**Background**

A university group studies how a robot finds people by ear and by eye. It needs a laboratory robot head: a small child's head with two cameras and two microphones, on a powered pan-tilt unit. Students work beside it and touch it. Between experiments the head comes off and other instruments take its place.

**Goals**

- Eyes 45 to 55 mm apart; microphone tips 100 to 140 mm apart.
- Pan at least 140° to each side at 300°/s; tilt at least 25° up and 70° down at 60°/s; a separate nod of at least 20° each way.
- Motor steps no coarser than 0.15° in pan and 0.05° in tilt; play under 0.2° in each.
- Carry a 4.08 kg instrument with its centre of mass up to 30 mm above the mounting face, and hold its tilt without power.
- Feel a 5 N touch at eight or more places on forehead, lower face and sides, without disturbing the cameras.

**Constraints**

- Height at most 320 mm in any pose; mass at most 2.5 kg.
- It bolts to a bench by two 1/4-20 screws 38.1 mm apart. Instruments have one 1/4-20 thread.
- The existing controller stands apart. It has two stepper drivers fixed at 1 A crest per phase, 5 V at 40 mA for sensors, and a 15-pin high-density D connector. Its supply gives 30 V and 1.5 A. Steady motion of both axes may draw 13 W.
- A 7.4 V serial bus is available for the nod and touch sensing. Cameras and microphones connect to a workstation.
- Indoor use, ten units a year. This is a premium instrument, but cost still counts.
- The maker is a small machine shop for research equipment. Moulds cannot be paid for at this number, and one technician assembles and adjusts each unit with hand tools.

## Design

## What the instrument asks of each axis

The instrument, not the head, sets the tilt load. With the mounting face 38 mm above the tilt axis, its centre lies 68 mm out: 4.08 kg × 9.81 × 0.068 m = 2.7 N m. Pan lifts nothing, but it must start quickly. The same mass, taken as a point 68 mm forward, has 0.019 kg m², and 1.5 N m brings that to 300°/s in 0.07 s.

The third case is a person pushing the crown. The neck gives way at 4 N m, which is 32 N at 123.5 mm. The crown is 197.5 mm from the tilt axis, so the tilt drive feels 6.4 N m at rest.

## Height lays both motors down

I stack a pan housing, a tilt housing and the head. An upright pan motor would be simple, but its 48 mm would stand under bearings that span 36 mm. That makes 84 mm where a housing with the motor lying behind it takes 46. The robot would reach 328 mm before any gearhead. With both motors horizontal it stays at 290 mm.

The milled pieces are 6061-T6. In steel the 80 × 40 × 20 block alone would gain 330 g, and the housings far more.

## One tooth count, two worms

A NEMA 17 motor with 0.59 N m at 2 A gives 0.21 N m at the driver's 1 A crest. A belt stage in a 43 mm housing reaches about 4:1, or 0.8 N m, and does not hold without power. Worm gears do better in one stage. Both axes use 70 teeth of module 0.5 at 22.5 mm centres.

Tilt has one start, so 70:1. At a friction of 0.08 it passes about 35%: 0.21 × 70 × 0.35 = 5.1 N m at stall, with 3 N m as the rating. Its 2.9° lead angle is below the 4.6° friction angle, so it holds without power.

The same worm on pan would need 3,500 rpm, where the winding makes 76 V. Pan therefore has four starts, 17.5:1 and about 70%: 2.6 N m at stall, rated 1.5 N m. At 300°/s the motor runs at 875 rpm and makes 19 V, which 30 V can drive.

## A worm hung on the motor shaft

Worm bearings bored in the housing would fix the mesh, and play could no longer be set by moving the motor. I hang each worm on the motor shaft and order the motor for that duty. At 3 N m the tilt worm pushes back with 171 N and sideways with 67 N. The shaft, 6 mm thick, sees (67 × 21.5 + 171 × 5) / 21.2 mm³ = 108 MPa. The crown push makes 365 N of thrust, so the front bearing is a locked 626 specified for 450 N. The push also puts 230 MPa in the shaft; its steel must suit that and fatigue at the set screw's dimple.

The worms are case-hardened 16MnCr5, the wheels phosphor bronze with a throat, so that each tooth bears along a line. The motor's pilot has 0.25 mm of room each way. The technician pushes the motor toward the wheel until the play is gone at the tightest tooth, then tightens four long screws from the front.

## Turning on two small shafts

Both shafts are 420 stainless with 8 mm journals. The pan bearings' centres are 31.6 mm apart, so 2.7 N m loads each with 85 N. Two cone-point screws draw the tilt housing down on a 15 mm spacer. Hard-stop dowels on a 16.75 mm radius meet at 170°.

The tilt shaft runs through its housing and carries a bracket at each end. A single arm would stand 27 mm to one side of the instrument's weight. The right bracket is pinned. The left is clamped, so that it can be levelled with the payload plate before it is locked. The cap over the tilt wheel has 4 mm bevels; a square ledge would reach 27.4 mm from the axis, where the payload screw passes at 26 mm.

One 1/4-20 screw holds any instrument. Whether its friction alone withstands 1.5 N m in pan is still to be worked out. The head's block adds two dowels, 28 mm apart, which carry pan torque.

## A neck that drops in with its wires on

A bought serial-bus servo makes the nod, between the legs of a bent 2 mm steel bracket. Its wires leave through the hollow idler and already carry plugs, so both legs have slots open at the top. Two dowels set the heading.

## A face that moves and eyes that do not

A single stiff shell has no stroke that a sensor could watch. I use an inner frame of PA12 and seven ABS panels. Forehead, face and both sides float on foam rings and shoulder screws with 0.9 mm of stroke. Ten small boards watch them optically.

Both cameras sit on one aluminium carrier, whose rib sets their 50 mm spacing. Over 20 K aluminium moves that by 0.02 mm, nylon by about 0.1 mm. The side panels are relieved so that a full press still leaves 0.8 mm to the cameras.

## Making ten a year

Housings, tilt brackets, plate, block and carrier are milled. Shafts, spacers and worms are turned, and the wheels turned and hobbed. The pan housing's bearing seats get smaller downward, so one holding from above bores both seats; the tilt housing's seats are one through bore. Frames are powder-printed because their posts and pockets face many ways. Panels are filament-printed, outer face up. Vanes and neck bracket are laser-cut. Motors, bearings, servo, cameras, microphones, glands and connectors are bought.

## Wires and home positions

The D socket sits behind the pan housing. Seven cores go on to the tilt housing in a 6 mm cable that loops outside between two glands. Printed guards keep wires off the gears. Camera cables are tied to a bridge at the back of the head.

A sheet vane on each wheel breaks an optical switch for homing. The two switches take about 35 of the 40 mA allowed.

## Assembly and service

Each wheel goes into its housing, the keyed shaft is pressed through it, and only then do the bearings follow. The motor is meshed next and the housing closed. Both shaft spacers are faced to suit their own unit. Brackets and plate follow, with the clamp screw last. The head is wired with its frame halves side by side, closed, panelled and lowered into the neck bracket. Keyed plugs and taped touch boards let parts be changed without soldering.

## Check against the brief

- **Height:** met, 290 mm of 320 in any combination of tilt and nod.
- **Mass:** about 2 kg by estimate; to be weighed.
- **Eyes and ears:** met, 50 mm (45 to 55) and 120 mm (100 to 140).
- **Travel:** tilt met, 31° up and 80° down (25° and 70° asked), and nod, ±25° (20°). Pan turns ±159° (140°), but the outside cable loop's reach isn't shown; it must be worked out and needs a sweep test.
- **Speed:** 300 and 60°/s by calculation; to be tested under load.
- **Steps:** met, 0.10° of 0.15° and 0.026° of 0.05°.
- **Play:** 0.03 mm at the teeth is 0.1° of the 0.2°; run-out and the motor bearing's end play must be added; to be tested.
- **Instrument:** 2.7 N m against 3 N m rated. The margin is thin and rests on the assumed friction; to be tested. With its centre more than about 37 mm above the face, the same instrument would pass the rating.
- **Holding without power:** expected for tilt as long as friction stays above about 0.05; to be tested, also under vibration. Pan can be turned by hand when current is off.
- **Touch:** ten places, about 3 N estimated; to be tested, also for how far the cameras shake, since the foam passes the push on to their frame.
- **Power:** lifting takes 8 W and the windings 3 W, which leaves 2 W for pan friction, iron and driver losses. While the heaviest instrument is lifted from near level, 13 W may be exceeded; to be tested. Those losses must be summed first, and an excess put to the buyer. Hard acceleration takes about 26 W, within the supply.
- **Bench, instrument thread and controller:** met, by two 1/4-20 threads 38.1 mm apart, a 1/4-20 screw, 14 of 15 pins and 1 A.
- **Hand tools:** open until the force for the wheels' press fit is worked out.
- **Students' hands:** not shown safe; the tilt stalls at 26 N at the crown, more near its axis, so its gaps need a risk assessment.
- **Cost:** not costed.

Weak spots remain. Each wheel needs a special hob of its own worm's diameter. The motors are not catalogue items. Both must be priced. There are no encoders, so lost steps go unseen until the next homing; the buyer must be asked if that will do. The clamped bracket's slit crosses its dust seal and must be filled with silicone. A crown push puts about 170 N on single M2 inserts at the servo's lugs, which needs a pull-out test. The narrow base must be bolted down.

design.py (build123d, millimetres) builds the pieces and their assembly, and ends with product, the parts list, where each made piece names the folder of its shop programs. Its other words: bodies: what moves as one, the first standing still; joins: how the copies of a body hold; joints: a tree, each at 0 in the pose drawn; holds_by: the pair that keeps a setting, or hand, or load; couples: gears, screws, belts and cables; cables: drawn only; order: each copy with the way it comes from, and how far; show: about six seconds of the product at work; stands: false if it is held, hung or bolted down; mounted: what a wall, door or bench holds; bends: pressed aside as the other moves; yearly: how many are made in a year; spec: the ratings, loads, sizes and flows of such a product; drives: what moves each axis; tools: tool points with their payload; tolerances: datums, sizes and fits that matter, by piece. Part 1 of 3:

FILE: design.py
"""Robot head with two cameras and two microphones on a worm-geared pan-tilt unit."""

import functools
import math
from bisect import bisect
from typing import NamedTuple

from build123d import *


RIGHT, LEFT, BACK, FORE, UP, DOWN = (1, 0, 0), (-1, 0, 0), (0, 1, 0), (0, -1, 0), (0, 0, 1), (0, 0, -1)
BOTH = (-1, 1)
ON_FLOOR = (Align.CENTER, Align.CENTER, Align.MIN)
QUARTER = 6.35  # 1/4-20 UNC, the tripod thread
THREADS = {2: (0.4, 1.6), 2.5: (0.45, 2.05), 3: (0.5, 2.5), 4: (0.7, 3.3), QUARTER: (1.27, 5.1), 12: (1.5, 10.5)}  # pitch, tap drill
CLEAR = {2: 2.4, 2.5: 2.9, 3: 3.4, QUARTER: 6.8}  # clearance drills
EDGE = 0.4  # broken edges of milled pieces
LEAD_IN = 0.3  # mouths of seats, ends of shafts
BEARING_PRESS, DOWEL_PRESS = 0.01, 0.02  # their seats are so much under size
SLIDE = 0.01  # shafts that slide into reamed bores are ground so much under size
DRILL_POINT = 118

# Axes
TILT_Z = 92
NECK_Y, NECK_Z = -8, 166
HEAD_Z = 175  # underside of the head
PAN_RANGE, TILT_RANGE, NECK_RANGE = (-159, 159), (-31, 80), (-25, 25)

# Stepper motor, NEMA 17, with a second shaft end
MOTOR_SIDE, MOTOR_LONG, MOTOR_CAP = 42.3, 48, 13
MOTOR_CAP_CORNER, MOTOR_STACK_CORNER, MOTOR_STACK_SIDE = 3.5, 5, 41.7  # the laminations lie a step under the end caps
MOTOR_HOLES, MOTOR_THREAD = 31, 4.5
MOTOR_PILOT, MOTOR_PILOT_H = 22, 2
MOTOR_SHAFT, MOTOR_SHAFT_OUT = 6, 24  # round, under the overhung worm: it bends at 110 MPa at the tilt's rated torque and 180 at stall
MOTOR_TAIL_D, MOTOR_TAIL, MOTOR_FLAT = 5, 15, 2  # the knob's D shaft
MOTOR_LEADS, LEAD_SLEEVE = (16.5, 8.5), (8.2, 3.6, 2)  # where the leads leave the flange, and their sleeve in a hole that passes the plug
WORM_DIMPLE = 0.8  # spotted into the shaft through the worm's hub
KNOB_D, KNOB_LONG, KNOB_NECK, KNOB_GAP = 12.5, 13.5, 3, 2.5

# Worm drive, the same for both axes but for the number of starts; each mesh is packed with 1 cm3 of PAO worm-gear grease with PTFE, NLGI 2
CENTRES = 22.5
MODULE, TEETH, PRESSURE_ANGLE, BACKLASH = 0.5, 70, 20, 0.03
TOOTH_GAIN = 0.08  # the bronze teeth are so much thicker than half the pitch, the steel threads thinner
PAN_STARTS, PAN_HELIX = 4, 12.6
TILT_STARTS, TILT_HELIX = 1, 2.9
WHEEL_FACE, THROAT = 5, 0.4  # the teeth wrap round the worm; the rim stands so much higher than their middle
SHOULDER_D, VANE_Z, VANE_T = 20, 6.5, 0.5  # from the middle of the teeth
HUB_D, HUB_Z = 12, 12.2
WHEEL_PRESS, WHEEL_SEAT_Z = 0.02, 7.5  # the shaft is so much over size under rim and shoulder
KEY_W, KEY_L, KEY_IN, KEY_OUT, KEY_Z = 2, 12, 1.2, 1, 5  # DIN 6885 A 2 x 2, in keyways of those depths in shaft and wheel
KEY_PRESS = 0.02  # the shaft's keyway is so much under size, P9
VANE_R, VANE_SCREW_R = 13, 8
PAN_FLAG, TILT_FLAG = (-20, 20), (32, 279)  # the sectors that break the beam
WORM_HALF, WORM_NECK_D, WORM_HUB_D, WORM_FILLET = 5, 7.7, 12, 0.5
WORM_HUB = (-18.5, -12)  # along the worm, from the mesh
WORM_SCREW_Z = sum(WORM_HUB) / 2

# Shafts and bearings
SHAFT_D = 8
FLANGED_D, FLANGED_W, FLANGE_D, FLANGE_T, FLANGED_INNER = 14, 4, 15.6, 0.8, 10  # MF148ZZ
PLAIN_D, PLAIN_W, PLAIN_INNER = 16, 5, 10.6  # 688ZZ
COLLAR_D, SPACER_BORE = 9.8, 8.1
PAN_SPACER_D, PAN_SPACER_STEP = 15, 5  # the tilt housing's seat; the step passes a motor screw and bears on the inner ring alone
CLIP_T, CLIP_GROOVE_D, CLIP_GROOVE_W, SHIM_T = 0.8, 7.6, 0.9, 0.3  # DIN 471 8 x 0.8; the shim is chosen to take up the end play
CORD, SEAL_ROOM = 1.8, 1.5  # soft, greased O-rings against dust, and the gap that squeezes them
DOWEL_D, DOWEL_L, DOWEL_SLIP = 3, 10, 0.03  # a piece that drops over dowels is reamed so much over size
DOWEL_POSITION = 0.02  # the zone that the axis of a neck dowel's hole lies in

# Limit board with its slotted optical switch
BOARD_T = 1.6
LIMIT_SEAT = 16.5  # from the axis
LIMIT_X, LIMIT_Y, LIMIT_CORNER = (-3, 18.6), (3.2, 12.7), 5  # its x points forward, its y along the axis
LIMIT_HOLES = [(6.9, 9.7), (11, 9.7)]  # a key reaches both screws past the wheel's hub
LIMIT_LEAD, LIMIT_LEAD_PITCH = (13, 4.8), 1.5  # three plated holes for its lead, clear of the ledge that the tilt's board lies on
BEAM_Z = VANE_Z + VANE_T / 2
SWITCH_SIZE, SWITCH_SLOT, SWITCH_FLOOR = (4, 5.5, 4), 3, 1.2  # Vishay TCPT1300X01
SWITCH_PAD, SWITCH_PITCH, SWITCH_ROWS = (0.8, 1.4), 1.2, 4.6  # its six pads, a row of three under each arm

# Wire guards, and the keyed plugs of 1.25 pitch behind them
GUARD_T, GUARD_PLAY = 1, 0.2
PAN_GUARD_Z, PAN_GUARD_X, PAN_GUARD_R = (14.7, 21.4), (-16.3, -14.2, -12.6), VANE_R + 0.6  # floor and deck; open ends; bore of the cup
PAN_GUARD_POSTS, PAN_GUARD_POST_Y, PAN_GUARD_FOOT = [(-21.8, -12), (11.5, 14.5)], 15.6, 8.6
TILT_GUARD_X, TILT_GUARD_STEP, TILT_GUARD_TUNNEL = (-4.8, -8.3), -15.5, -10  # its wall beside the wheel and beside the worm
TILT_GUARD_EAR = (3, 6, 18.3)  # across, deep, and from the middle
TILT_GUARD_FOOT = (6, 11)  # along the worm, under its neck
INLINE_PITCH, INLINE_T, INLINE_L, INLINE_SHROUD, INLINE_IN = 1.25, 3.9, 11, 7.5, 3
INLINE_PRESS = 0.04  # the socket grips its plug by so much
CORE_D, CRIMP_L = 0.8, 3

# Pan housing
DEPTH = 43  # of both housings
PAN_X0, PAN_X1, PAN_H = -22, 44, 46
PAN_WORM_Z = 25.5
PAN_ROOM_W, ROOM_R = 39, 5.2  # gear room
PAN_ROOM_X, PAN_ROOM_Z = 16.5, (12.5, 32)
LOW_SEAT_Z, TOP_SEAT_Z = 3.2, 33.5
PILOT_RECESS = (22.5, 3)  # lets the motor shift into mesh
MOTOR_SCREW_HOLE, MOTOR_SCREW_SEAT, MOTOR_SCREW_SUNK = 3.6, 6.2, (2, 1)  # sunk: pan, tilt
MOTOR_SCREW_IN = MOTOR_THREAD - 0.5
FLANGE_RECESS_D, TOP_RELIEF_D, MID_RELIEF_D = 16.5, 17, 14.5
MOUNT_X, MOUNT_PITCH, MOUNT_Z = -13, 38.1, 7.5  # 1/4-20 UNC threads, 1.5 inches apart
STOP_R, STOP_GROOVE, STOP_DOWEL_DEEP = 16.75, (4.2, 3), 6.2
PAN_GLAND, WELL_D, WELL_DEEP = (10.5, 14.5), 16.6, 10
COVER_T, COVER_BOSS_H, COVER_INSET = 2, -PAN_X0 - LIMIT_SEAT, 3.2
COVER_PAD, COVER_PAD_AT = (11.2, 6, 2), (-9.4, 16)  # carries the limit board
WIRE_WAY_D, WIRE_WAY_Z = 10, 17.5  # passes the plugs
PAN_GAP = 1.2

# Connector housing, for a D-subminiature socket of shell size E
CONN_X0, CONN_X1, CONN_DEEP, CONN_Z0, CONN_Z1 = -21, 0.5, 25, 2, 45.5
CONN_X = (CONN_X0 + CONN_X1) / 2
CONN_ROOM, CONN_ROOM_Z = (15.5, 27, 16), 25  # holds four plugs
CONN_SCREWS, CONN_SCREW_GRIP = [(-4.5, 5.8), (-4.5, 42)], 15
SOCKET_Z, SOCKET_POSTS, SOCKET_FLANGE, SOCKET_WINDOW = 23.5, 25, (12.5, 30.8, 1), (11.4, 19.6)
POST_H = 6.4

# Tilt housing and cap, about the tilt axis
TILT_W, TILT_TOP = 42, 12
TILT_BOTTOM = PAN_H + PAN_GAP - TILT_Z
TILT_ROOM_X, TILT_ROOM_W, TILT_ROOM_R = (-12.5, TILT_W / 2 - FLANGED_W + FLANGE_T), 38, 8  # the thick wall holds gland and pegs
WELL_STEP = 0.2  # keeps the cutter's shank off the room's wall
WORM_WELL_X, WORM_WELL_Z = (TILT_ROOM_X[0] + WELL_STEP, 7), -29.5
SET_SCREW_Z, SHAFT_DIMPLE = -33.2, 1.8
DIMPLE_DRAW = 0.05  # the dimples lie so much low, so that the set screws' cones draw the housing down on its spacer
TILT_GLAND = (11.7, -23.3)  # its thread leaves a wall to the motor's pilot recess
PEGS, PEG_DEEP = [(18.6, 0.6), (-18.6, -12.5)], 5.5
CAP_T, CAP_TOP, CAP_RAISED, CAP_SLOPE = 2.5, 8.5, 29, 2.5
CAP_LEDGE, CAP_BEVEL = 5, 4  # a bevelled ledge runs between the screws' notches
CAP_SCREWS = (17.8, 17.6)
CAP_SPIGOT, CAP_ROOMS, CAP_ROOM_W = 1, [(30, 1.7), (26, 4), (23, 6.8)], 18

# Brackets, plate and block, about the tilt axis
BRACKET_W, BRACKET_T, BRACKET_H = 25.4, 9, 32
BRACKET_X = TILT_W / 2 + SEAL_ROOM
BOSS_H = SEAL_ROOM - FLANGE_T
STUB_D, PIN_D = 6, 2
WASHER_D, WASHER_T, WASHER_RECESS = 12, 1, (12.5, 3.3)
SLIT, SLIT_END, CLAMP_Z, CLAMP_SEAT, CLAMP_NOTCH = 1, 14, -8.4, 4, 6  # the slit runs on past the bore, so that the jaws can close
PLATE_T, PLATE_SCREW_Y, PLATE_RECESS = 6, 7.5, 3.2
PLATE_W = 2 * (BRACKET_X + BRACKET_T)
PLATE_DOWELS = [(s * 14, 0) for s in BOTH]  # they carry the pan's torque into the block
BLOCK, BLOCK_Y = (80, 40, 20), -4.5
BLOCK_Z = TILT_Z + BRACKET_H + PLATE_T

# Neck
NECK_W, NECK_DEEP, NECK_H, NECK_T, NECK_BEND_R, NECK_CORNER = 42, 21, 24, 2, 2, 4
NECK_FOOT_Z = BLOCK_Z + BLOCK[2]
NECK_SCREW_Y, NECK_BASE_D = 6, 30
NECK_DOWELS = [(s * 11, 0) for s in BOTH]
DISC_BOSSES, DISC_BOSS_H, IDLER_BORE = (5.5, 4), 2.4, 4.3  # centring bosses of idler and horn
SLOT_PLAY, SLOT_MOUTH = 0.1, 1  # the bosses drop into slots in the legs, wires and all
HORN_D, HORN_T, IDLER_FLOAT = 15.5, 3.5, 0.6  # the idler slides so far on its journal, to suit the bracket's width
HORN_SCREW_R, HORN_LOW, HORN_SUNK = 5.75, (240, 300), (0, 180)  # angles of the screws; the sunk ones are in the horn only
SUNK_HEAD_D = 5.6  # ISO 10642 M2.5
SERVO_T, SERVO_W, SERVO_LONG = 33, 21, 40.5  # centred between the legs
LUG_X, LUG_T, LUG_Z = 20.5, 3, (21.5, 27.5)

# Head, from its underside. Outlines as (half width or y, z); fullness as (z, in front, behind), 2 being an ellipse.
HEAD_H, CROWN_Y = 114.5, -6
FLANK = [(27, 0), (33.5, 5), (42, 15), (50, 30), (53.5, 45), (54, 60), (51.5, 75), (45, 90), (33, 102)]
FACE = [(-38.5, 0), (-44.5, 5), (-51.5, 13), (-54, 23), (-53, 33), (-50, 43), (-49.5, 53), (-50.5, 65), (-50.5, 77), (-46.5, 89), (-36.5, 102)]
NAPE = [(13, 0), (21.5, 5), (34.5, 15), (45.5, 30), (51, 45), (52, 60), (49.5, 75), (41.5, 90), (28.5, 102)]
FULLNESS = [(0, 2.1, 2.3), (15, 2.1, 2.35), (50, 2.3, 2.35), (85, 2.6, 2.35), (HEAD_H, 2.3, 2)]
RIM_Z = 0.5
PANEL_WALL, LAYER = 2.4, 0.2
FRAME_OUT, FRAME_IN = 4.6, 6.4  # the inner frame's faces, under the skin
MIDDLE = Vector(0, -3, 51)  # the seams' edges point here
SEAM, PANEL_EDGE = 1.4, 1.1
# The seam round a side panel: over the top from the temple, and back round the ear, jaw and eye.
SEAM_TOP = [(31.5, -34.5, 93.5), (37, -20, 96.5), (39.5, -4, 96.5), (39, 11, 95), (35.5, 23, 92.5), (30.5, 32.5, 89.5)]
SEAM_ROUND = [(35.5, 35.5, 81), (40, 37.5, 68), (41.5, 37.5, 56), (41.5, 36.5, 45.5), (39.5, 33.5, 34.5), (35.5, 28.5, 23), (30, 22, 13), (26, 14, 6), (25.5, 4, 2.5),
              (27, -6.5, 1.5), (28.5, -16.5, 2.5), (30.5, -24.5, 5.5), (31, -32, 9.5), (31, -40.5, 19), (30, -44.5, 29.5), (28, -44.5, 39), (27, -45.5, 50), (27.5, -46, 61),
              (30, -45, 71), (31.5, -41.5, 83)]
# Seams across the head: a point (y, z), the slope of the cut, and the gap.
BROW_SEAM, EYE_SEAM, CROWN_SEAM, NAPE_SEAM = ((-40, 97.5), 145, 1.4), ((-49, 51), 180, 3), ((36, 95), 55, 1.4), ((50, 45.5), 0, 2.8)
CHIN_END, NAPE_END = -21.5, 20
EYE = [(24, 61.5), (30, 60), (34.5, 55.5), (35.5, 50), (33.5, 43.5), (28, 39), (21.5, 40), (16, 44.5), (13.5, 51), (14.5, 56), (18.5, 60)]
EAR, EAR_D = (-5, 47.5), 10.5
RECESS_D, RECESS_EDGE, PANEL_BOSS_D, PANEL_FLOOR, PANEL_HOLE = 4.6, 0.6, 7.4, 1.6, 2.6
# The panels over touch sensors slide on shoulder screws; the foam holds them out against the heads
FLOATING, PANEL_STROKE, SHOULDER_SCREW_D, FLOATING_HOLE = ("forehead", "face", "right side", "left side"), 0.9, 2.5, 3.1
# Screws of each panel: the way they go in, and their places across that way.
PANEL_SCREWS = {
    "forehead": (BACK, [(s * x, 0, z) for s in BOTH for x, z in ((10, 58), (24.5, 90))]),
    "face": (BACK, [(s * x, 0, z) for s in BOTH for x, z in ((14.5, 38), (24.5, 15))]),
    "crown": (DOWN, [(s * 17, y, 60) for s in BOTH for y in (-20, 16)]),
    "upper rear": (FORE, [(s * x, 0, z) for s in BOTH for x, z in ((30, 55), (23, 83))]),
    "lower rear": (FORE, [(s * x, 0, z) for s in BOTH for x, z in ((29.5, 34), (23, 19.5))]),
    "right side": (RIGHT, [(0, y, z) for y, z in ((-30, 79), (-34, 27.5), (26.5, 73), (19, 27))]),
    "left side": (LEFT, [(0, y, z) for y, z in ((-30, 79), (-34, 27.5), (26.5, 73), (19, 27))]),
}

# Inner frame and what it carries
FRAME_RIM_Z, FRAME_SPLIT = 4.5, 4
INSERT_D, INSERT_L, INSERT_HOLE, POST_D = 3, 4, 5, 7
FRAME_SCREWS, FRAME_LUG = [(s * x, z) for s in BOTH for x, z in ((29, 13.5), (37, 86))], 4
FRAME_PEGS, FRAME_PEG, FRAME_PEG_PLAY = [(0, 103), (-44, 58)], (3.6, 3.5), 0.6
BOSS_PLAY = 1  # round the panels' bosses
CHEEK_SLOT, CHEEK_SLOT_Z = (27.5, 30.5), [(24, 28.5), (30.5, 35)]  # openings that show dark in the seams under the eyes
NECK_WAY = 36
BRIDGE_X, BRIDGE_Y, BRIDGE_Z, TIE_WAY = (7, 15.5), (17.5, 20), (16, 24), (2.2, 3.8)  # the camera cables are tied to this bridge
TOUCH_D, TOUCH_T, TOUCH_WAY = 19, 1, 10
FOAM_T, FOAM_HOLE = 5, 12  # the panel squeezes it by 0.6 on average, and by its stroke more under a touch of about 3 N
# Each touch board: where it looks through the skin, and how deep it lies.
TOUCH_SPOTS = [((s * x, y, z), deep) for x, y, z, deep in ((16.5, -50, 75, 8.6), (12, -52, 23, 9.2), (50, -16.5, 70, 8.6), (46, -17, 26, 8.6), (50, 19, 43, 8.6)) for s in BOTH]
HUB_SIZE, HUB_SCREWS, HUB_Y, HUB_MID_Z = (54, 33), (48, 26), -12, 79.5  # on the front half, its sockets toward the open back
HUB_SOCKETS = [(7.6 * k, 13 * row) for k, row in ((1, 1), (-1, 1), (1, -1), (-1, -1), (2, 1), (-2, 1), (2, -1), (-2, -1), (0, 1), (0, -1))]  # one for each touch board
BUS_SOCKET, SOCKET_H = (-22.5, 0.5), 2.9  # JST SH, upright; the bus has four ways, so that its plug fits no touch board's socket
MIC, MIC_D, MIC_X = (-5.5, 46), 6.2, (44.5, 60)
SLEEVE_D, SLEEVE_BORE, SLEEVE_L, SLEEVE_SEAT = 8.6, 6, 4.5, 8.2
EYE_X, EYE_Z = 25, 50
WINDOW, WINDOW_Z = (18, 19), 49
CAMERA_BOARD, CAMERA_SCREWS = (22, 25, 1.2), [(-7.5, 10), (7.5, -10)]
CAMERA_BODY, CAMERA_BODY_R, CAMERA_BODY_Y = (16, 15, 10), 3.5, -0.5
CAMERA_PLAY = 0.8  # left between a camera and its side panel at the end of the panel's stroke
CARRIER, CARRIER_Y, CARRIER_WINDOW, CARRIER_SCREW_X = (72, 25, 3.8), -26.8, (15, 13), 6.5


# ---- Holes

class Bore(NamedTuple):
    """Like holes: drilled ("drill"), flat-bottomed ("flat"), reamed or bored ("fit"), tapped ("tap"), or only the lead-in at a fit's far end ("sink")."""
    kind: str
    d: float
    depth: float
    way: tuple
    spots: list
    through: bool = False
    lead_in: bool = True


def core_depth(bore):
    """How deep the drill's full diameter goes ahead of a tap or a reamer."""
    return bore.depth + (0 if bore.through else 2 * THREADS[bore.d][0] if bore.kind == "tap" else 0.6 * (bore.kind == "fit" and bore.d < 10))


def core_d(bore):
    return THREADS[bore.d][1] if bore.kind == "tap" else round(bore.d - 0.2 * (bore.kind == "fit"), 1)


def hole_tools(bores):
    """The room that the holes take."""
    tools = []
    for bore in bores:
        r, core, deep = bore.d / 2, core_d(bore) / 2, core_depth(bore)
        mouth = [(r + LEAD_IN, 0), (r, LEAD_IN)] if bore.kind in ("fit", "sink") and bore.lead_in else [(r, 0)]
        if bore.through or bore.kind in ("flat", "sink") or bore.kind == "fit" and bore.d >= 10:
            end = [(0, bore.depth)]
        else:
            end = [(core, bore.depth), (core, deep)] * (bore.kind != "drill") + [(0, deep + core / math.tan(math.radians(DRILL_POINT / 2)))]
        tool = turned([(0, 0), *mouth, (r, bore.depth), *end])
        tools += [toward(spot, bore.way) * tool for spot in bore.spots]
    return tools


def threads_of(bores):
    return [{"male": False, "d": b.d, "pitch": THREADS[b.d][0], "from": list(p), "to": list(Vector(p) + Vector(b.way) * b.depth)} for b in bores if b.kind == "tap" for p in b.spots]


def toward(spot, way, x=None):
    """The place at spot whose z points along way."""
    return Plane(Vector(spot), x_dir=x, z_dir=Vector(way)).location


def turned(profile):
    """A solid of revolution about z from (radius, z) corners."""
    with BuildPart() as part:
        with BuildSketch(Plane.XZ):
            Polygon(*profile, align=None)
        revolve(axis=Axis.Z)
    return part.part


def rod(spot, way, d, start, end):
    """A round from start to end, measured from spot along way."""
    return Solid.make_cylinder(d / 2, end - start, Plane(Vector(spot) + Vector(way) * start, z_dir=way))


def polar(r, angle):
    return (r * math.cos(angle), r * math.sin(angle))


def dimple(spot, way, depth):
    """The room that a 90 degree spot drill takes."""
    return toward(spot, way) * turned([(0, -1), (depth + 1, -1), (0, depth)])


def brick(x0, x1, y0, y1, z0, z1):
    return Solid.make_box(x1 - x0, y1 - y0, z1 - z0, Plane((x0, y0, z0)))


# ---- Where the drives lie. A wheel's z runs toward its hub and its x toward the worm; a motor's x points to the wheel.

PAN_DRIVE = toward((0, 0, PAN_WORM_Z), DOWN, RIGHT)
TILT_DRIVE = toward((0, 0, 0), RIGHT, DOWN)
PAN_MOTOR = toward((CENTRES, DEPTH / 2, PAN_WORM_Z), FORE, LEFT)
TILT_MOTOR = toward((0, DEPTH / 2, -CENTRES), FORE, UP)
PAN_LIMIT = PAN_DRIVE * toward((-LIMIT_SEAT, 0, 0), RIGHT, BACK)
TILT_LIMIT = TILT_DRIVE * toward((LIMIT_SEAT, 0, 0), LEFT, FORE)
MOTOR_CORNERS = [(a * MOTOR_HOLES / 2, b * MOTOR_HOLES / 2) for a in BOTH for b in BOTH]


def at(place, *point):
    return tuple(round(v, 4) for v in (place * Pos(*point)).position)


def drive_holes(motor, worm_way, sunk):
    """What both housings have for motor and worm."""
    return [
        Bore("drill", MOTOR_SCREW_HOLE, DEPTH, FORE, [at(motor, x, y, 0) for x, y in MOTOR_CORNERS], True),
        Bore("flat", MOTOR_SCREW_SEAT, sunk, BACK, [at(motor, x, y, DEPTH) for x, y in MOTOR_CORNERS]),
        Bore("drill", LEAD_SLEEVE[0] - 0.2, 6.5, FORE, [at(motor, *MOTOR_LEADS, 0)]),
        Bore("flat", *worm_way, FORE, [at(motor, 0, 0, 0)]),
        Bore("flat", *PILOT_RECESS, FORE, [at(motor, 0, 0, 0)]),
    ]


# ---- Pan housing, its cover and the connector housing

COVER_SCREWS = [(s * (DEPTH / 2 - COVER_INSET), z) for s in BOTH for z in (COVER_INSET, PAN_H - COVER_INSET)]
SEAL_SEAT = (22, SEAL_ROOM - PAN_GAP)
PAN_HOLES = [
    *drive_holes(PAN_MOTOR, (20, 36), MOTOR_SCREW_SUNK[0]),
    Bore("drill", WIRE_WAY_D, 5.5, FORE, [(CONN_X, DEPTH / 2, WIRE_WAY_Z)]),
    Bore("tap", 2.5, 6, FORE, [(x, DEPTH / 2, z) for x, z in CONN_SCREWS]),
    Bore("tap", 2.5, 4.7, RIGHT, [(PAN_X0, y, z) for y, z in COVER_SCREWS]),
    Bore("tap", QUARTER, 8, BACK, [(MOUNT_X + k * MOUNT_PITCH, -DEPTH / 2, MOUNT_Z) for k in (0, 1)]),  # 1/4-20 UNC mounting threads
    Bore("tap", QUARTER, 7, UP, [(MOUNT_X + k * MOUNT_PITCH, 0, 0) for k in (0, 1)]),
    Bore("flat", FLANGE_RECESS_D, LOW_SEAT_Z, UP, [(0, 0, 0)]),
    Bore("sink", FLANGED_D, 1, UP, [(0, 0, LOW_SEAT_Z)]),
    Bore("flat", *SEAL_SEAT, DOWN, [(0, 0, PAN_H)]),
    Bore("drill", TOP_RELIEF_D, PAN_H - TOP_SEAT_Z - PLAIN_W - LEAD_IN, DOWN, [(0, 0, PAN_H)]),  # the drill's cone leads the bearing in
    Bore("flat", MID_RELIEF_D, PAN_H - LOW_SEAT_Z - FLANGED_W, DOWN, [(0, 0, PAN_H)]),
    Bore("fit", PLAIN_D - BEARING_PRESS, PLAIN_W, DOWN, [(0, 0, TOP_SEAT_Z + PLAIN_W)], lead_in=False),
    Bore("fit", FLANGED_D - BEARING_PRESS, FLANGED_W, DOWN, [(0, 0, LOW_SEAT_Z + FLANGED_W)], True, lead_in=False),
    Bore("fit", DOWEL_D - DOWEL_PRESS, STOP_DOWEL_DEEP, DOWN, [(0, STOP_R, PAN_H)]),
]


def pan_room(play=0.0):
    """Section of the pan gear room, seen along x."""
    with BuildSketch(Plane.YZ.offset(PAN_X0)) as room:
        with Locations((0, sum(PAN_ROOM_Z) / 2)):
            RectangleRounded(PAN_ROOM_W - 2 * play, PAN_ROOM_Z[1] - PAN_ROOM_Z[0] - 2 * play, ROOM_R - play)
    return room.sketch


def make_pan_housing():
    with BuildPart() as housing:
        with Locations(((PAN_X0 + PAN_X1) / 2, 0, 0)):
            Box(PAN_X1 - PAN_X0, DEPTH, PAN_H, align=ON_FLOOR)
        chamfer(housing.edges(), EDGE)
        extrude(pan_room(), PAN_ROOM_X - PAN_X0, dir=RIGHT, mode=Mode.SUBTRACT)
        add(rod((PAN_X0, *PAN_GLAND), RIGHT, WELL_D, 0, WELL_DEEP), mode=Mode.SUBTRACT)
        add(hole_tools(PAN_HOLES), mode=Mode.SUBTRACT)
    return housing.part


COVER_BOSS_D = WELL_D - 0.2
COVER_HOLES = [
    Bore("drill", CLEAR[2.5], COVER_T, LEFT, [(0, y, z) for y, z in COVER_SCREWS], True),
    Bore("tap", 12, COVER_T + COVER_BOSS_H, LEFT, [(COVER_BOSS_H, *PAN_GLAND)], True),  # M12 x 1.5 gland
    Bore("tap", 2, 4.2, LEFT, [at(Pos(X=-PAN_X0) * PAN_LIMIT, *p, 0) for p in LIMIT_HOLES]),
]


def cover_bosses():
    """The round one holds the gland and centres the cover in the well."""
    with BuildSketch(Plane.YZ) as bosses:
        with Locations(PAN_GLAND):
            Circle(COVER_BOSS_D / 2)
        with Locations(COVER_PAD_AT):
            RectangleRounded(*COVER_PAD)
    return bosses.sketch


def make_pan_cover():
    with BuildPart() as cover:
        with Locations((-COVER_T / 2, 0, 0)):
            Box(COVER_T, DEPTH, PAN_H, align=ON_FLOOR)
        chamfer(cover.faces().sort_by(Axis.X)[0].edges(), EDGE)
        extrude(cover_bosses(), COVER_BOSS_H, dir=RIGHT)
        chamfer(cover.edges().group_by(Axis.X)[-1], LEAD_IN)
        add(hole_tools(COVER_HOLES), mode=Mode.SUBTRACT)
    return cover.part


CONN_HOLES = [
    Bore("drill", CLEAR[2.5], CONN_DEEP, FORE, [(x, CONN_DEEP, z) for x, z in CONN_SCREWS], True),
    Bore("flat", 4.8, CONN_DEEP - CONN_SCREW_GRIP, FORE, [(x, CONN_DEEP, z) for x, z in CONN_SCREWS]),
    Bore("tap", 3, 5.5, FORE, [(CONN_X, CONN_DEEP, SOCKET_Z + s * SOCKET_POSTS / 2) for s in BOTH]),
]


def conn_section(width, height, radius, z):
    with BuildSketch(Plane.XZ) as section:
        with Locations((CONN_X, z)):
            RectangleRounded(width, height, radius)
    return section.sketch


def conn_room():
    return conn_section(*CONN_ROOM[:2], 3.2, CONN_ROOM_Z)


def conn_window():
    return conn_section(*SOCKET_WINDOW, 2.7, SOCKET_Z)


def make_connector_housing():
    with BuildPart() as housing:
        with Locations((CONN_X, CONN_DEEP / 2, CONN_Z0)):
            Box(CONN_X1 - CONN_X0, CONN_DEEP, CONN_Z1 - CONN_Z0, align=ON_FLOOR)
        chamfer([e for face in housing.faces().filter_by(Axis.Y) for e in face.edges()], EDGE)
        extrude(conn_room(), CONN_ROOM[2], dir=BACK, mode=Mode.SUBTRACT)
        extrude(conn_window(), CONN_DEEP, dir=BACK, mode=Mode.SUBTRACT)
        add(hole_tools(CONN_HOLES), mode=Mode.SUBTRACT)
    return housing.part


# ---- Tilt housing and its cap

CAP_SPOTS = [(a * CAP_SCREWS[0], b * CAP_SCREWS[1]) for a in BOTH for b in BOTH]
SET_SCREW_WAY = 8
GUARD_EARS = [(TILT_GUARD_X[0] + GUARD_T / 2, s * TILT_GUARD_EAR[2]) for s in BOTH]
TILT_HOLES = [
    *drive_holes(TILT_MOTOR, (13.5, 12), MOTOR_SCREW_SUNK[1]),
    Bore("tap", 2, 4.2, DOWN, [at(TILT_LIMIT, *p, 0) for p in LIMIT_HOLES]),
    Bore("tap", 2.5, 6.5, DOWN, [(x, y, TILT_TOP) for x, y in CAP_SPOTS]),
    Bore("flat", *TILT_GUARD_EAR[:2], DOWN, [(*p, TILT_TOP) for p in GUARD_EARS]),
    Bore("tap", 12, TILT_W / 2 + WORM_WELL_X[0] + TILT_ROOM_R - 2, RIGHT, [(-TILT_W / 2, *TILT_GLAND)], True),  # M12 x 1.5 gland
    *[Bore("drill", 4.4, SET_SCREW_WAY, way, [(-way[0] * TILT_W / 2, 0, SET_SCREW_Z)]) for way in (RIGHT, LEFT)],
    *[Bore("tap", 4, TILT_W / 2 - SET_SCREW_WAY - 3, way, [(-way[0] * (TILT_W / 2 - SET_SCREW_WAY), 0, SET_SCREW_Z)], True) for way in (RIGHT, LEFT)],
    Bore("fit", FLANGED_D - BEARING_PRESS, TILT_W, RIGHT, [(-TILT_W / 2, 0, 0)], True),
    Bore("sink", FLANGED_D, 1, LEFT, [(TILT_W / 2, 0, 0)]),
    Bore("fit", DOWEL_D - DOWEL_PRESS, PEG_DEEP, RIGHT, [(-TILT_W / 2, y, z) for y, z in PEGS]),
    Bore("fit", SHAFT_D, WORM_WELL_Z - TILT_BOTTOM, UP, [(0, 0, TILT_BOTTOM)], True),
    Bore("fit", DOWEL_D - DOWEL_PRESS, DOWEL_L - STOP_GROOVE[1] + 0.2, UP, [(0, -STOP_R, TILT_BOTTOM + STOP_GROOVE[1])]),
]


def tilt_room(play=0.0):
    with BuildSketch() as room:
        with Locations((sum(TILT_ROOM_X) / 2, 0)):
            RectangleRounded(TILT_ROOM_X[1] - TILT_ROOM_X[0] - 2 * play, TILT_ROOM_W - 2 * play, TILT_ROOM_R - play)
    return room.sketch


def worm_well(play=0.0):
    with BuildSketch() as well:
        with Locations((sum(WORM_WELL_X) / 2, 0)):
            RectangleRounded(WORM_WELL_X[1] - WORM_WELL_X[0] - 2 * play, TILT_ROOM_W - 2 * (WELL_STEP + play), TILT_ROOM_R - WELL_STEP - play)
    return well.sketch


def make_tilt_housing():
    with BuildPart() as housing:
        with Locations((0, 0, TILT_BOTTOM)):
            Box(TILT_W, DEPTH, TILT_TOP - TILT_BOTTOM, align=ON_FLOOR)
        chamfer(housing.edges(), EDGE)
        extrude(Pos(Z=TILT_TOP) * tilt_room(), TILT_TOP + LIMIT_SEAT, dir=DOWN, mode=Mode.SUBTRACT)
        extrude(Pos(Z=TILT_TOP) * worm_well(), TILT_TOP - WORM_WELL_Z, dir=DOWN, mode=Mode.SUBTRACT)
        with BuildSketch(Plane.XY.offset(TILT_BOTTOM)):  # the pan housing's stop dowel runs in this groove
            Circle(STOP_R + STOP_GROOVE[0] / 2)
            Circle(STOP_R - STOP_GROOVE[0] / 2, mode=Mode.SUBTRACT)
        extrude(amount=STOP_GROOVE[1], mode=Mode.SUBTRACT)
        add(hole_tools(TILT_HOLES), mode=Mode.SUBTRACT)
    return housing.part


CAP_HOLES = [Bore("drill", CLEAR[2.5], CAP_T, DOWN, [(x, y, CAP_T) for x, y in CAP_SPOTS], True)]
CAP_PLAY = 0.1


def cap_room(length):
    with BuildSketch() as room:
        RectangleRounded(CAP_ROOM_W, length, 3.2)
    return room.sketch


def cap_notches():
    """One at each corner, round about its screw's head."""
    r = CAP_SCREWS[1] - CAP_RAISED / 2
    with BuildSketch(Plane.XY.offset(CAP_T)) as notches:
        with GridLocations(2 * (CAP_SCREWS[0] + r), 2 * (CAP_SCREWS[1] + r), 2, 2):
            RectangleRounded(4 * r, 4 * r, r)
    return notches.sketch


def make_tilt_cap():
    """Raised over the wheel, and bevelled so that the payload screw swings past."""
    half = [(DEPTH / 2, 0), (DEPTH / 2, CAP_LEDGE - CAP_BEVEL), (DEPTH / 2 - CAP_BEVEL, CAP_LEDGE), (CAP_RAISED / 2, CAP_LEDGE), (CAP_RAISED / 2, CAP_TOP - CAP_SLOPE), (CAP_RAISED / 2 - CAP_SLOPE, CAP_TOP)]
    with BuildPart() as cap:
        with BuildSketch(Plane.YZ):
            Polygon(*half, *[(-y, z) for y, z in reversed(half)], align=None)
        extrude(amount=TILT_W / 2, both=True)
        extrude(cap_notches(), CAP_LEDGE - CAP_T, dir=UP, mode=Mode.SUBTRACT)
        extrude(tilt_room(CAP_PLAY), CAP_SPIGOT, dir=DOWN)
        chamfer(cap.faces().sort_by(Axis.Z)[0].edges(), LEAD_IN)
        for length, top in CAP_ROOMS:
            extrude(Pos(Z=top) * cap_room(length), top + CAP_SPIGOT, dir=DOWN, mode=Mode.SUBTRACT)
        add(hole_tools(CAP_HOLES), mode=Mode.SUBTRACT)
    return cap.part


# ---- Wire guards

def make_pan_guard():
    """A drawer that carries the wheel into its room and holds it under the shaft. The wires lie below the deck and outside the cup; the cover holds it in."""
    (floor, deck), (boss, board, cup), end, far = PAN_GUARD_Z, PAN_GUARD_X, PAN_ROOM_X - GUARD_PLAY, PAN_ROOM_W
    with BuildPart() as guard:
        add(rod((0, 0, 0), UP, 2 * (PAN_GUARD_R + GUARD_T), floor, deck))
        add(rod((0, 0, 0), UP, 2 * PAN_GUARD_FOOT, PAN_ROOM_Z[0], floor))
        add(brick(PAN_X0, cup, -far, far, 0, deck), mode=Mode.SUBTRACT)
        add(brick(boss, end, -far, far, deck, deck + GUARD_T))
        add(brick(end - 2 * GUARD_T, end, -far, far, PAN_ROOM_Z[0], deck))  # shuts off the worm
        add(brick(PAN_X0, board, -far, 0.5 - LIMIT_X[0], deck, PAN_H), mode=Mode.SUBTRACT)  # room for the limit board
        add([brick(*span, *sorted((s * PAN_GUARD_POST_Y, s * far)), deck + GUARD_T, PAN_H) for span in PAN_GUARD_POSTS for s in BOTH])
        add(rod((0, 0, 0), UP, 2 * PAN_GUARD_R, floor + GUARD_T, PAN_H), mode=Mode.SUBTRACT)
        add(brick(PAN_X0, 0, -SWITCH_SIZE[0] / 2 - 0.5, SWITCH_SIZE[0] / 2 + 0.5, deck, PAN_H), mode=Mode.SUBTRACT)
        Hole(HUB_D / 2 + 2 * GUARD_PLAY)
        extrude(pan_room(GUARD_PLAY), PAN_ROOM_X - PAN_X0, dir=RIGHT, mode=Mode.INTERSECT)
    return guard.part


def make_tilt_guard():
    """Walls the wires off from wheel, worm and shaft. The limit board's lead comes through the tunnel; two ears locate it, and the cap holds it down.
    Its foot reaches across the well, so that the wires cannot push it against the worm."""
    (upper, lower), step, tunnel, t, far = TILT_GUARD_X, TILT_GUARD_STEP, TILT_GUARD_TUNNEL, GUARD_T, TILT_ROOM_W
    top, roof, end = TILT_TOP - CAP_SPIGOT - GUARD_PLAY, -LIMIT_SEAT - GUARD_PLAY, LIMIT_Y[0] - GUARD_PLAY
    with BuildPart() as guard:
        add([brick(upper, upper + t, -far, far, step, top), brick(lower, upper, tunnel, far, step, step + t), brick(lower, lower + t, tunnel, far, WORM_WELL_Z, step)])
        add([brick(lower, end, tunnel, tunnel + t, WORM_WELL_Z, roof), brick(lower, upper + t, tunnel, tunnel + t, roof, step)])
        add([brick(upper, end, -far, tunnel, roof - t, roof), brick(upper, upper + t, -far, tunnel, roof, step)])
        add(brick(lower, far, *TILT_GUARD_FOOT, WORM_WELL_Z, WORM_WELL_Z + t))
        add(rod((0, 0, 0), RIGHT, COLLAR_D + 1 + 2 * t, TILT_ROOM_X[0], upper))
        extrude(Pos(Z=top) * worm_well(GUARD_PLAY), top - WORM_WELL_Z - GUARD_PLAY, dir=DOWN, mode=Mode.INTERSECT)
        add([brick(upper, upper + t, GUARD_PLAY - length / 2, length / 2 - GUARD_PLAY, 0, TILT_TOP + high - GUARD_PLAY) for length, high in CAP_ROOMS])
        add([rod((*p, 0), UP, TILT_GUARD_EAR[0] - 2 * GUARD_PLAY, TILT_TOP - TILT_GUARD_EAR[1], top) for p in GUARD_EARS])
        add(rod((0, 0, 0), RIGHT, COLLAR_D + 1, -far, far), mode=Mode.SUBTRACT)
    return guard.part


# ---- Brackets (x from the inner face outward), plate and block

BRACKET_TOP_HOLES = Bore("tap", 3, 8, DOWN, [(BRACKET_T / 2, s * PLATE_SCREW_Y, BRACKET_H) for s in BOTH])
PINNED_HOLES = [
    BRACKET_TOP_HOLES,
    Bore("drill", PIN_D, BRACKET_W, BACK, [(BRACKET_T / 2, -BRACKET_W / 2, 0)], True),
    Bore("fit", STUB_D, BRACKET_T + BOSS_H, RIGHT, [(-BOSS_H, 0, 0)], True),
]
CLAMPED_HOLES = [
    BRACKET_TOP_HOLES,
    Bore("flat", CLEAR[3], CLAMP_SEAT + SLIT / 2, BACK, [(BRACKET_T / 2, -CLAMP_SEAT, CLAMP_Z)]),
    Bore("tap", 3, 10, BACK, [(BRACKET_T / 2, SLIT / 2, CLAMP_Z)], True),
    Bore("flat", *WASHER_RECESS, LEFT, [(BRACKET_T, 0, 0)]),
    Bore("fit", SHAFT_D, BRACKET_T + BOSS_H, RIGHT, [(-BOSS_H, 0, 0)], True),
]


def bracket_outline():
    with BuildSketch(Plane.YZ) as outline:
        Circle(BRACKET_W / 2)
        Rectangle(BRACKET_W, BRACKET_H, align=(Align.CENTER, Align.MIN))
    return outline.sketch


def bracket(holes, slit):
    with BuildPart() as leg:
        extrude(bracket_outline(), BRACKET_T, dir=RIGHT)
        chamfer([e for face in leg.faces().filter_by(Axis.X) for e in face.edges()], EDGE)
        with BuildSketch(Plane.YZ):  # bears on the inner ring alone
            Circle(COLLAR_D / 2)
        extrude(amount=-BOSS_H)
        add(hole_tools(holes), mode=Mode.SUBTRACT)
        if slit:
            add(brick(-BOSS_H, BRACKET_T, -SLIT / 2, SLIT / 2, -BRACKET_W / 2, SLIT_END), mode=Mode.SUBTRACT)
            with BuildSketch(Plane.XZ.offset(CLAMP_SEAT)):  # seat for the clamp screw's head
                with Locations((BRACKET_T / 2, CLAMP_Z - BRACKET_W / 2)):
                    SlotCenterToCenter(BRACKET_W, CLAMP_NOTCH, rotation=90)
            extrude(amount=BRACKET_W, mode=Mode.SUBTRACT)
    return leg.part


def make_pinned_bracket():
    return bracket(PINNED_HOLES, slit=False)


def make_clamped_bracket():
    return bracket(CLAMPED_HOLES, slit=True)


PLATE_SPOTS = [(a * (BRACKET_X + BRACKET_T / 2), b * PLATE_SCREW_Y, PLATE_T) for a in BOTH for b in BOTH]
PLATE_HOLES = [
    Bore("drill", CLEAR[3], PLATE_T, DOWN, PLATE_SPOTS, True),
    Bore("flat", 6, PLATE_RECESS, DOWN, PLATE_SPOTS),
    Bore("drill", CLEAR[QUARTER], PLATE_T, DOWN, [(0, 0, PLATE_T)], True),  # for a 1/4-20 UNC screw
    Bore("fit", DOWEL_D + DOWEL_SLIP, PLATE_T, DOWN, [(*p, PLATE_T) for p in PLATE_DOWELS], True),
]
BLOCK_HOLES = [
    Bore("tap", QUARTER, 8.5, UP, [(0, 0, 0)]),  # 1/4-20 UNC
    Bore("fit", DOWEL_D - DOWEL_PRESS, DOWEL_L / 2, UP, [(*p, 0) for p in PLATE_DOWELS]),
    Bore("tap", 2.5, 4.8, DOWN, [(0, NECK_Y + s * NECK_SCREW_Y, BLOCK[2]) for s in BOTH]),
    Bore("fit", DOWEL_D - DOWEL_PRESS, DOWEL_L - NECK_T, DOWN, [(x, NECK_Y + y, BLOCK[2]) for x, y in NECK_DOWELS]),
]
NECK_DOWEL_HOLES = Bore("fit", DOWEL_D + DOWEL_SLIP, NECK_T, UP, [(*p, 0) for p in NECK_DOWELS], True)


def slab(size, y, holes):
    with BuildPart() as plate:
        with Locations((0, y, 0)):
            Box(*size, align=ON_FLOOR)
        chamfer([e for face in plate.faces().filter_by(Axis.Z) for e in face.edges()], EDGE)
        add(hole_tools(holes), mode=Mode.SUBTRACT)
    return plate.part


def make_payload_plate():
    return slab((PLATE_W, BRACKET_W, PLATE_T), 0, PLATE_HOLES)


def make_adapter_block():
    return slab(BLOCK, BLOCK_Y, BLOCK_HOLES)


def horn_spots(angles):
    return [polar(HORN_SCREW_R, math.radians(angle)) for angle in angles]


def neck_slot(boss):
    """The corners (y, z from the axis) of a leg's slot above its round bottom."""
    r, top = (boss + SLOT_PLAY) / 2, NECK_FOOT_Z + NECK_H - NECK_Z
    half = [(r, 0), (r, top - 2 * SLOT_MOUTH), (r + SLOT_MOUTH, top), (r + SLOT_MOUTH, top + 1)]
    return [*half, *[(-y, z) for y, z in reversed(half)]]


def make_neck_bracket():
    axis_z, sink = NECK_Z - NECK_FOOT_Z, (SUNK_HEAD_D - CLEAR[2.5]) / 2
    with BuildPart() as yoke:
        with BuildSketch(Plane.XZ):
            with Locations((0, NECK_H)):
                RectangleRounded(NECK_W, 2 * NECK_H, NECK_BEND_R + NECK_T)
                RectangleRounded(NECK_W - 2 * NECK_T, 2 * (NECK_H - NECK_T), NECK_BEND_R, mode=Mode.SUBTRACT)
            Rectangle(NECK_W, NECK_H, align=(Align.CENTER, Align.MIN), mode=Mode.INTERSECT)
        extrude(amount=NECK_DEEP / 2, both=True)
        fillet(yoke.edges().filter_by(Axis.X).group_by(Axis.Z)[-1], NECK_CORNER)
        Cylinder(NECK_BASE_D / 2, NECK_T, align=ON_FLOOR)
        for side, boss in zip(BOTH, DISC_BOSSES):
            with BuildSketch(Plane.YZ):
                with Locations((0, axis_z)):
                    Circle((boss + SLOT_PLAY) / 2)
                    Polygon(*neck_slot(boss), align=None)
                    with Locations(*horn_spots(HORN_LOW)):
                        Circle(CLEAR[2.5] / 2)
            extrude(amount=side * NECK_W, mode=Mode.SUBTRACT)
        countersink = turned([(0, 0), (SUNK_HEAD_D / 2, 0), (CLEAR[2.5] / 2, sink), (CLEAR[2.5] / 2, NECK_T), (0, NECK_T)])
        add([toward((NECK_W / 2, y, axis_z + z), LEFT) * countersink for y, z in horn_spots(HORN_SUNK)], mode=Mode.SUBTRACT)
        with GridLocations(0, 2 * NECK_SCREW_Y, 1, 2):
            Hole(CLEAR[2.5] / 2)
        add(hole_tools([NECK_DOWEL_HOLES]), mode=Mode.SUBTRACT)
    return yoke.part


# ---- Shafts. Each is pressed into its wheel up to the collar, against an anvil behind the hub, before its bearings go in.

PAN_SHAFT_Z = (0.4, TILT_Z + WORM_WELL_Z - 0.5)

PAN_COLLAR_Z, PAN_SEAT_Z = (PAN_WORM_Z + WHEEL_FACE / 2, TOP_SEAT_Z), PAN_WORM_Z - WHEEL_SEAT_Z
PAN_SPACER_Z = (TOP_SEAT_Z + PLAIN_W, PAN_H + PAN_GAP)
CLIP_TOP = LOW_SEAT_Z - FLANGE_T - SHIM_T
JOURNAL, WHEEL_SEAT = SHAFT_D - SLIDE, SHAFT_D + WHEEL_PRESS
PAN_DIMPLES = [(s * SHAFT_D / 2, 0, TILT_Z + SET_SCREW_Z - DIMPLE_DRAW) for s in BOTH]


def key_outline(z, under=0.0):
    """On a shaft's +x side, at the keyway's floor."""
    with BuildSketch(Plane.YZ.offset(SHAFT_D / 2 - KEY_IN)) as outline:
        with Locations((0, z)):
            SlotOverall(KEY_L - under, KEY_W - under, rotation=90)
    return outline.sketch


def pan_shaft_profile():
    r, seat, collar, (low, high), c = JOURNAL / 2, WHEEL_SEAT / 2, COLLAR_D / 2, PAN_SHAFT_Z, LEAD_IN
    return [(0, low), (r - c, low), (r, low + c), (r, PAN_SEAT_Z - 1), (seat, PAN_SEAT_Z), (seat, PAN_COLLAR_Z[0]), (collar, PAN_COLLAR_Z[0]),
            (collar, PAN_COLLAR_Z[1]), (r, PAN_COLLAR_Z[1]), (r, high - c), (r - c, high), (0, high)]


def make_pan_shaft():
    with BuildPart() as shaft:
        add(turned(pan_shaft_profile()))
        with BuildSketch(Plane.XY.offset(CLIP_TOP)):
            Circle(SHAFT_D)
            Circle(CLIP_GROOVE_D / 2, mode=Mode.SUBTRACT)
        extrude(amount=-CLIP_GROOVE_W, mode=Mode.SUBTRACT)
        extrude(key_outline(PAN_WORM_Z - KEY_Z, KEY_PRESS), KEY_W, dir=RIGHT, mode=Mode.SUBTRACT)
        add([dimple(spot, (-spot[0], 0, 0), SHAFT_DIMPLE) for spot in PAN_DIMPLES], mode=Mode.SUBTRACT)
    return shaft.part


def pan_spacer_profile():
    return [(COLLAR_D / 2, 0), (COLLAR_D / 2, PAN_SPACER_STEP), (PAN_SPACER_D / 2, PAN_SPACER_STEP), (PAN_SPACER_D / 2, PAN_SPACER_Z[1] - PAN_SPACER_Z[0])]


def spacer(profile):
    with BuildPart() as sleeve:
        add(turned([(0, 0), *profile, (0, profile[-1][1])]))
        Hole(SPACER_BORE / 2)
    return sleeve.part


def make_pan_spacer():
    """Faced to suit its unit's shaft, bearing and tilt housing, so that the dimples keep their draw within 0.02."""
    return spacer(pan_spacer_profile())


# The tilt shaft's z is the wheel's. The preload screw, at 2 N m, clamps bracket, inner ring, spacer and wheel against the collar; none of its pull goes through the balls.
TILT_SHAFT_Z = (-BRACKET_X - BRACKET_T, BRACKET_X + BRACKET_T - WASHER_RECESS[1] - 0.3)
INNER_RING_X = TILT_W / 2 + FLANGE_T - FLANGED_W
STUB_Z = BOSS_H - BRACKET_X + 0.2
TILT_SHAFT_THREAD = Bore("tap", 4, 8, DOWN, [(0, 0, TILT_SHAFT_Z[1])])
TILT_SHAFT_HOLES = [Bore("drill", PIN_D, STUB_D, BACK, [(0, -STUB_D / 2, -BRACKET_X - BRACKET_T / 2)], True)]


def tilt_shaft_profile():
    r, stub, seat, collar, (low, high), c = JOURNAL / 2, (STUB_D - SLIDE) / 2, WHEEL_SEAT / 2, COLLAR_D / 2, TILT_SHAFT_Z, LEAD_IN
    return [(0, low), (stub - c, low), (stub, low + c), (stub, STUB_Z), (r - c, STUB_Z), (r, STUB_Z + c), (r, -INNER_RING_X), (collar, -INNER_RING_X),
            (collar, -WHEEL_FACE / 2), (seat, -WHEEL_FACE / 2), (seat, WHEEL_SEAT_Z), (r, WHEEL_SEAT_Z + 1), (r, high - c), (r - c, high), (0, high)]


def make_tilt_shaft():
    with BuildPart() as shaft:
        add(turned(tilt_shaft_profile()))
        extrude(key_outline(KEY_Z, KEY_PRESS), KEY_W, dir=RIGHT, mode=Mode.SUBTRACT)
        add(hole_tools([TILT_SHAFT_THREAD, *TILT_SHAFT_HOLES]), mode=Mode.SUBTRACT)
    return shaft.part


def tilt_spacer_profile():
    return [(COLLAR_D / 2, 0), (COLLAR_D / 2, INNER_RING_X - HUB_Z)]


def make_tilt_spacer():
    """Faced to suit its unit, for 0.02 of end play when cold; the housing takes that up as it warms by 30 K."""
    return spacer(tilt_spacer_profile())


# ---- Worm drives

def wheel_pitch_r(helix):
    return MODULE * TEETH / 2 / math.cos(math.radians(helix))


def worm_pitch_r(helix):
    return round(CENTRES - wheel_pitch_r(helix), 2)


def worm_lead(starts, helix):
    return round(starts * math.pi * MODULE / math.cos(math.radians(helix)), 3)


def worm_groove(helix):
    """Width of the thread's groove at its root, and the angle of its flanks, in a plane through the axis."""
    slope = math.tan(math.radians(PRESSURE_ANGLE)) / math.cos(math.radians(helix))
    return round(worm_lead(1, helix) / 2 - 2.5 * MODULE * slope + TOOTH_GAIN + BACKLASH, 2), round(2 * math.degrees(math.atan(slope)), 1)


def gap_side(starts, helix, z, radius, side):
    """The angle at which a tooth gap ends, at that radius and at z across the face: the furthest that the worm's thread gets as both turn."""
    pitch, (root_w, flanks), angles = worm_pitch_r(helix), worm_groove(helix), []
    for r in (pitch + MODULE * k / 40 for k in range(-50, 51)):
        half = (worm_lead(1, helix) + BACKLASH - root_w) / 2 - (r - pitch + 1.25 * MODULE) * math.tan(math.radians(flanks / 2))
        x, y = CENTRES - math.sqrt(r * r - z * z), side * half + worm_lead(starts, helix) * math.asin(z / r) / (2 * math.pi)
        if x < radius:
            angles += [s * math.acos(x / radius) - (s * math.sqrt(radius ** 2 - x ** 2) - y) / wheel_pitch_r(helix) for s in BOTH]
    return side * max(side * angle for angle in angles)


def gap_root(helix, z):
    return CENTRES - math.sqrt((worm_pitch_r(helix) + 1.25 * MODULE) ** 2 - z * z)


def tooth_gap(starts, helix):
    """The gap on +x, lofted through sections across the face."""
    top = wheel_pitch_r(helix) + MODULE + THROAT + 0.05
    with BuildPart() as gap:
        for z in (k * (WHEEL_FACE + 0.2) / 4 for k in range(-2, 3)):
            radii = (root := gap_root(helix, z) + 1e-6), (root + top) / 2, top
            rise, fall = ([polar(r, gap_side(starts, helix, z, r, side)) for r in radii] for side in BOTH)
            with BuildSketch(Plane.XY.offset(z)):
                with BuildLine():
                    ThreePointArc(*rise)
                    Line(rise[2], fall[2])
                    ThreePointArc(*fall[::-1])
                    Line(fall[0], rise[0])
                make_face()
        loft()
    return gap.part


VANE_SCREWS = [(0, s * VANE_SCREW_R) for s in BOTH]
WHEEL_HOLES = [Bore("tap", 2, 4.3, DOWN, [(x, y, VANE_Z) for x, y in VANE_SCREWS])]


def hub_profile():
    return [(SHOULDER_D / 2, WHEEL_FACE / 2), (SHOULDER_D / 2, VANE_Z), (HUB_D / 2, VANE_Z), (HUB_D / 2, HUB_Z - LEAD_IN), (HUB_D / 2 - LEAD_IN, HUB_Z)]


def wheel(starts, helix):
    """Throated, so that each tooth bears on the worm along a line: 280 MPa on the tilt's flanks at its rated torque, 360 at its peak."""
    back, gap = -WHEEL_FACE / 2, tooth_gap(starts, helix)
    with BuildPart() as gear:
        add(turned([(0, back), *[(wheel_pitch_r(helix) + MODULE + THROAT, z) for z in (back, -back)], *hub_profile(), (0, HUB_Z)]))
        Torus(CENTRES, worm_pitch_r(helix) - MODULE, mode=Mode.SUBTRACT)
        with PolarLocations(0, TEETH, 180 / TEETH):
            add(gap, mode=Mode.SUBTRACT)
        add(hole_tools([Bore("fit", SHAFT_D, HUB_Z - back, UP, [(0, 0, back)], True), Bore("sink", SHAFT_D, 1, DOWN, [(0, 0, HUB_Z)]), *WHEEL_HOLES]), mode=Mode.SUBTRACT)
        add(brick(0, SHAFT_D / 2 + KEY_OUT, -KEY_W / 2, KEY_W / 2, back, HUB_Z), mode=Mode.SUBTRACT)
    return gear.part


def make_pan_wheel():
    return wheel(PAN_STARTS, PAN_HELIX)


def make_tilt_wheel():
    return wheel(TILT_STARTS, TILT_HELIX)


WORM_HOLES = [Bore("tap", 3, WORM_HUB_D / 2 - 1.5, LEFT, [(WORM_HUB_D / 2, 0, WORM_SCREW_Z)], True)]


def worm_profile(helix):
    tip, neck, hub = worm_pitch_r(helix) + MODULE, WORM_NECK_D / 2, WORM_HUB_D / 2
    return [(hub, WORM_HUB[0]), (hub, WORM_HUB[1]), (neck, WORM_HUB[1]), (neck, -WORM_HALF), (tip, -WORM_HALF), (tip, WORM_HALF - 1), (tip - 1, WORM_HALF)]


def worm(starts, helix):
    """Right-handed; a groove crosses +x at the mesh, z = 0."""
    lead, (root_w, angle) = worm_lead(starts, helix), worm_groove(helix)
    root, depth = worm_pitch_r(helix) - 1.25 * MODULE, 2.25 * MODULE + 0.1
    top_w = root_w + 2 * depth * math.tan(math.radians(angle / 2))
    with BuildPart() as groove:
        with BuildSketch(Plane.XZ):
            Polygon((root, -root_w / 2), (root + depth, -top_w / 2), (root + depth, top_w / 2), (root, root_w / 2), align=None)
        sweep(path=Edge.make_helix(lead, lead, root), is_frenet=True)
    with BuildPart() as screw:
        add(turned([(0, WORM_HUB[0]), *worm_profile(helix), (0, WORM_HALF)]))
        fillet(screw.edges().filter_by(GeomType.CIRCLE).group_by(SortBy.RADIUS)[0].sort_by(Axis.Z)[0], WORM_FILLET)
        reach = math.ceil((WORM_HALF + top_w / 2) * starts / lead)
        for k in range(1 - reach - starts, reach):
            add(Pos(Z=k * lead / starts) * groove.part, mode=Mode.SUBTRACT)
        add(hole_tools([Bore("fit", MOTOR_SHAFT, WORM_HALF - WORM_HUB[0], UP, [(0, 0, WORM_HUB[0])], True), *WORM_HOLES]), mode=Mode.SUBTRACT)
    return screw.part


def make_pan_worm():
    return worm(PAN_STARTS, PAN_HELIX)


def make_tilt_worm():
    return worm(TILT_STARTS, TILT_HELIX)


def vane(flag):
    with BuildPart() as sheet:
        with BuildSketch():
            Circle(VANE_R)
            Polygon((0, 0), *[polar(2 * VANE_R, math.radians(flag[0] + (flag[1] - flag[0]) * k / 4)) for k in range(5)], align=None, mode=Mode.INTERSECT)
            Circle(SHOULDER_D / 2 + 0.2)
            Circle(HUB_D / 2 + 0.1, mode=Mode.SUBTRACT)
            with Locations(*VANE_SCREWS):
                Circle(1.1, mode=Mode.SUBTRACT)
        extrude(amount=VANE_T)
    return sheet.part


def make_pan_vane():
    return vane(PAN_FLAG)


def make_tilt_vane():
    return vane(TILT_FLAG)


# ---- Circuit boards, bare

BOARD_HOLE = 2.2
HUB_HOLES = [(a * HUB_SCREWS[0] / 2, b * HUB_SCREWS[1] / 2) for a in BOTH for b in BOTH]


def make_limit_board():
    with BuildPart() as board:
        with BuildSketch() as outline:
            with Locations((LIMIT_X[0], LIMIT_Y[0])):
                Rectangle(LIMIT_X[1] - LIMIT_X[0], LIMIT_Y[1] - LIMIT_Y[0], align=Align.MIN)
            fillet(outline.vertices().group_by(Axis.X)[-1].sort_by(Axis.Y)[-1], LIMIT_CORNER)
            with Locations(*LIMIT_HOLES):
                Circle(BOARD_HOLE / 2, mode=Mode.SUBTRACT)
        extrude(amount=BOARD_T)
    return board.part


def make_hub_board():
    with BuildPart() as board:
        with BuildSketch():
            RectangleRounded(*HUB_SIZE, 2)
            with Locations(*HUB_HOLES):
                Circle(BOARD_HOLE / 2, mode=Mode.SUBTRACT)
        extrude(amount=BOARD_T)
    return board.part


def make_touch_board():
    with BuildPart() as disc:
        Cylinder(TOUCH_D / 2, TOUCH_T, align=ON_FLOOR)
    return disc.part


def ring(outer, inner, height):
    with BuildPart() as part:
        with BuildSketch():
            Circle(outer / 2)
            Circle(inner / 2, mode=Mode.SUBTRACT)
        extrude(amount=height)
    return part.part


def make_foam_ring():
    return ring(TOUCH_D, FOAM_HOLE, FOAM_T)


# ---- The head's skin

def between(rows, z, k):
    """Column k of rows at height z."""
    i = min(max(bisect([row[0] for row in rows], z), 1), len(rows) - 1)
    a, b = rows[i - 1], rows[i]
    return a[k] + (b[k] - a[k]) * (z - a[0]) / (b[0] - a[0])


@functools.cache
def outlines(depth):
    """Flank, face and nape as fine (z, offset) rows, depth under the skin."""
    found = []
    for rows, apex in ((FLANK, 0), (FACE, CROWN_Y), (NAPE, CROWN_Y)):
        side, points = math.copysign(1, rows[0][0]), [Vector(*p) for p in (*rows, (apex, HEAD_H))]
        curve = Edge.make_spline(points, [(points[1] - points[0]).normalized(), Vector(-side, 0)], scale=False)
        found.append([(p.Y + side * depth * t.X, p.X - side * depth * t.Y) for p, t in ((curve @ (k / 200), curve % (k / 200)) for k in range(201))])
    return found


def head_section(z, depth):
    """Half width, middle and half depth of the level section at z."""
    half, face, nape = (between(rows, z, 1) for rows in outlines(depth))
    return half, (face + nape) / 2, (nape - face) / 2


def fullness(z, u, v):
    n = between(FULLNESS, z, 2 if v > 0 else 1)
    return (abs(u) ** n + abs(v) ** n) ** (1 / n)


def level(p):
    """Under 1 inside the skin, over 1 outside."""
    if p.Z >= HEAD_H:
        return 2
    half, middle, deep = head_section(p.Z, 0)
    return fullness(p.Z, p.X / half, (p.Y - middle) / deep)
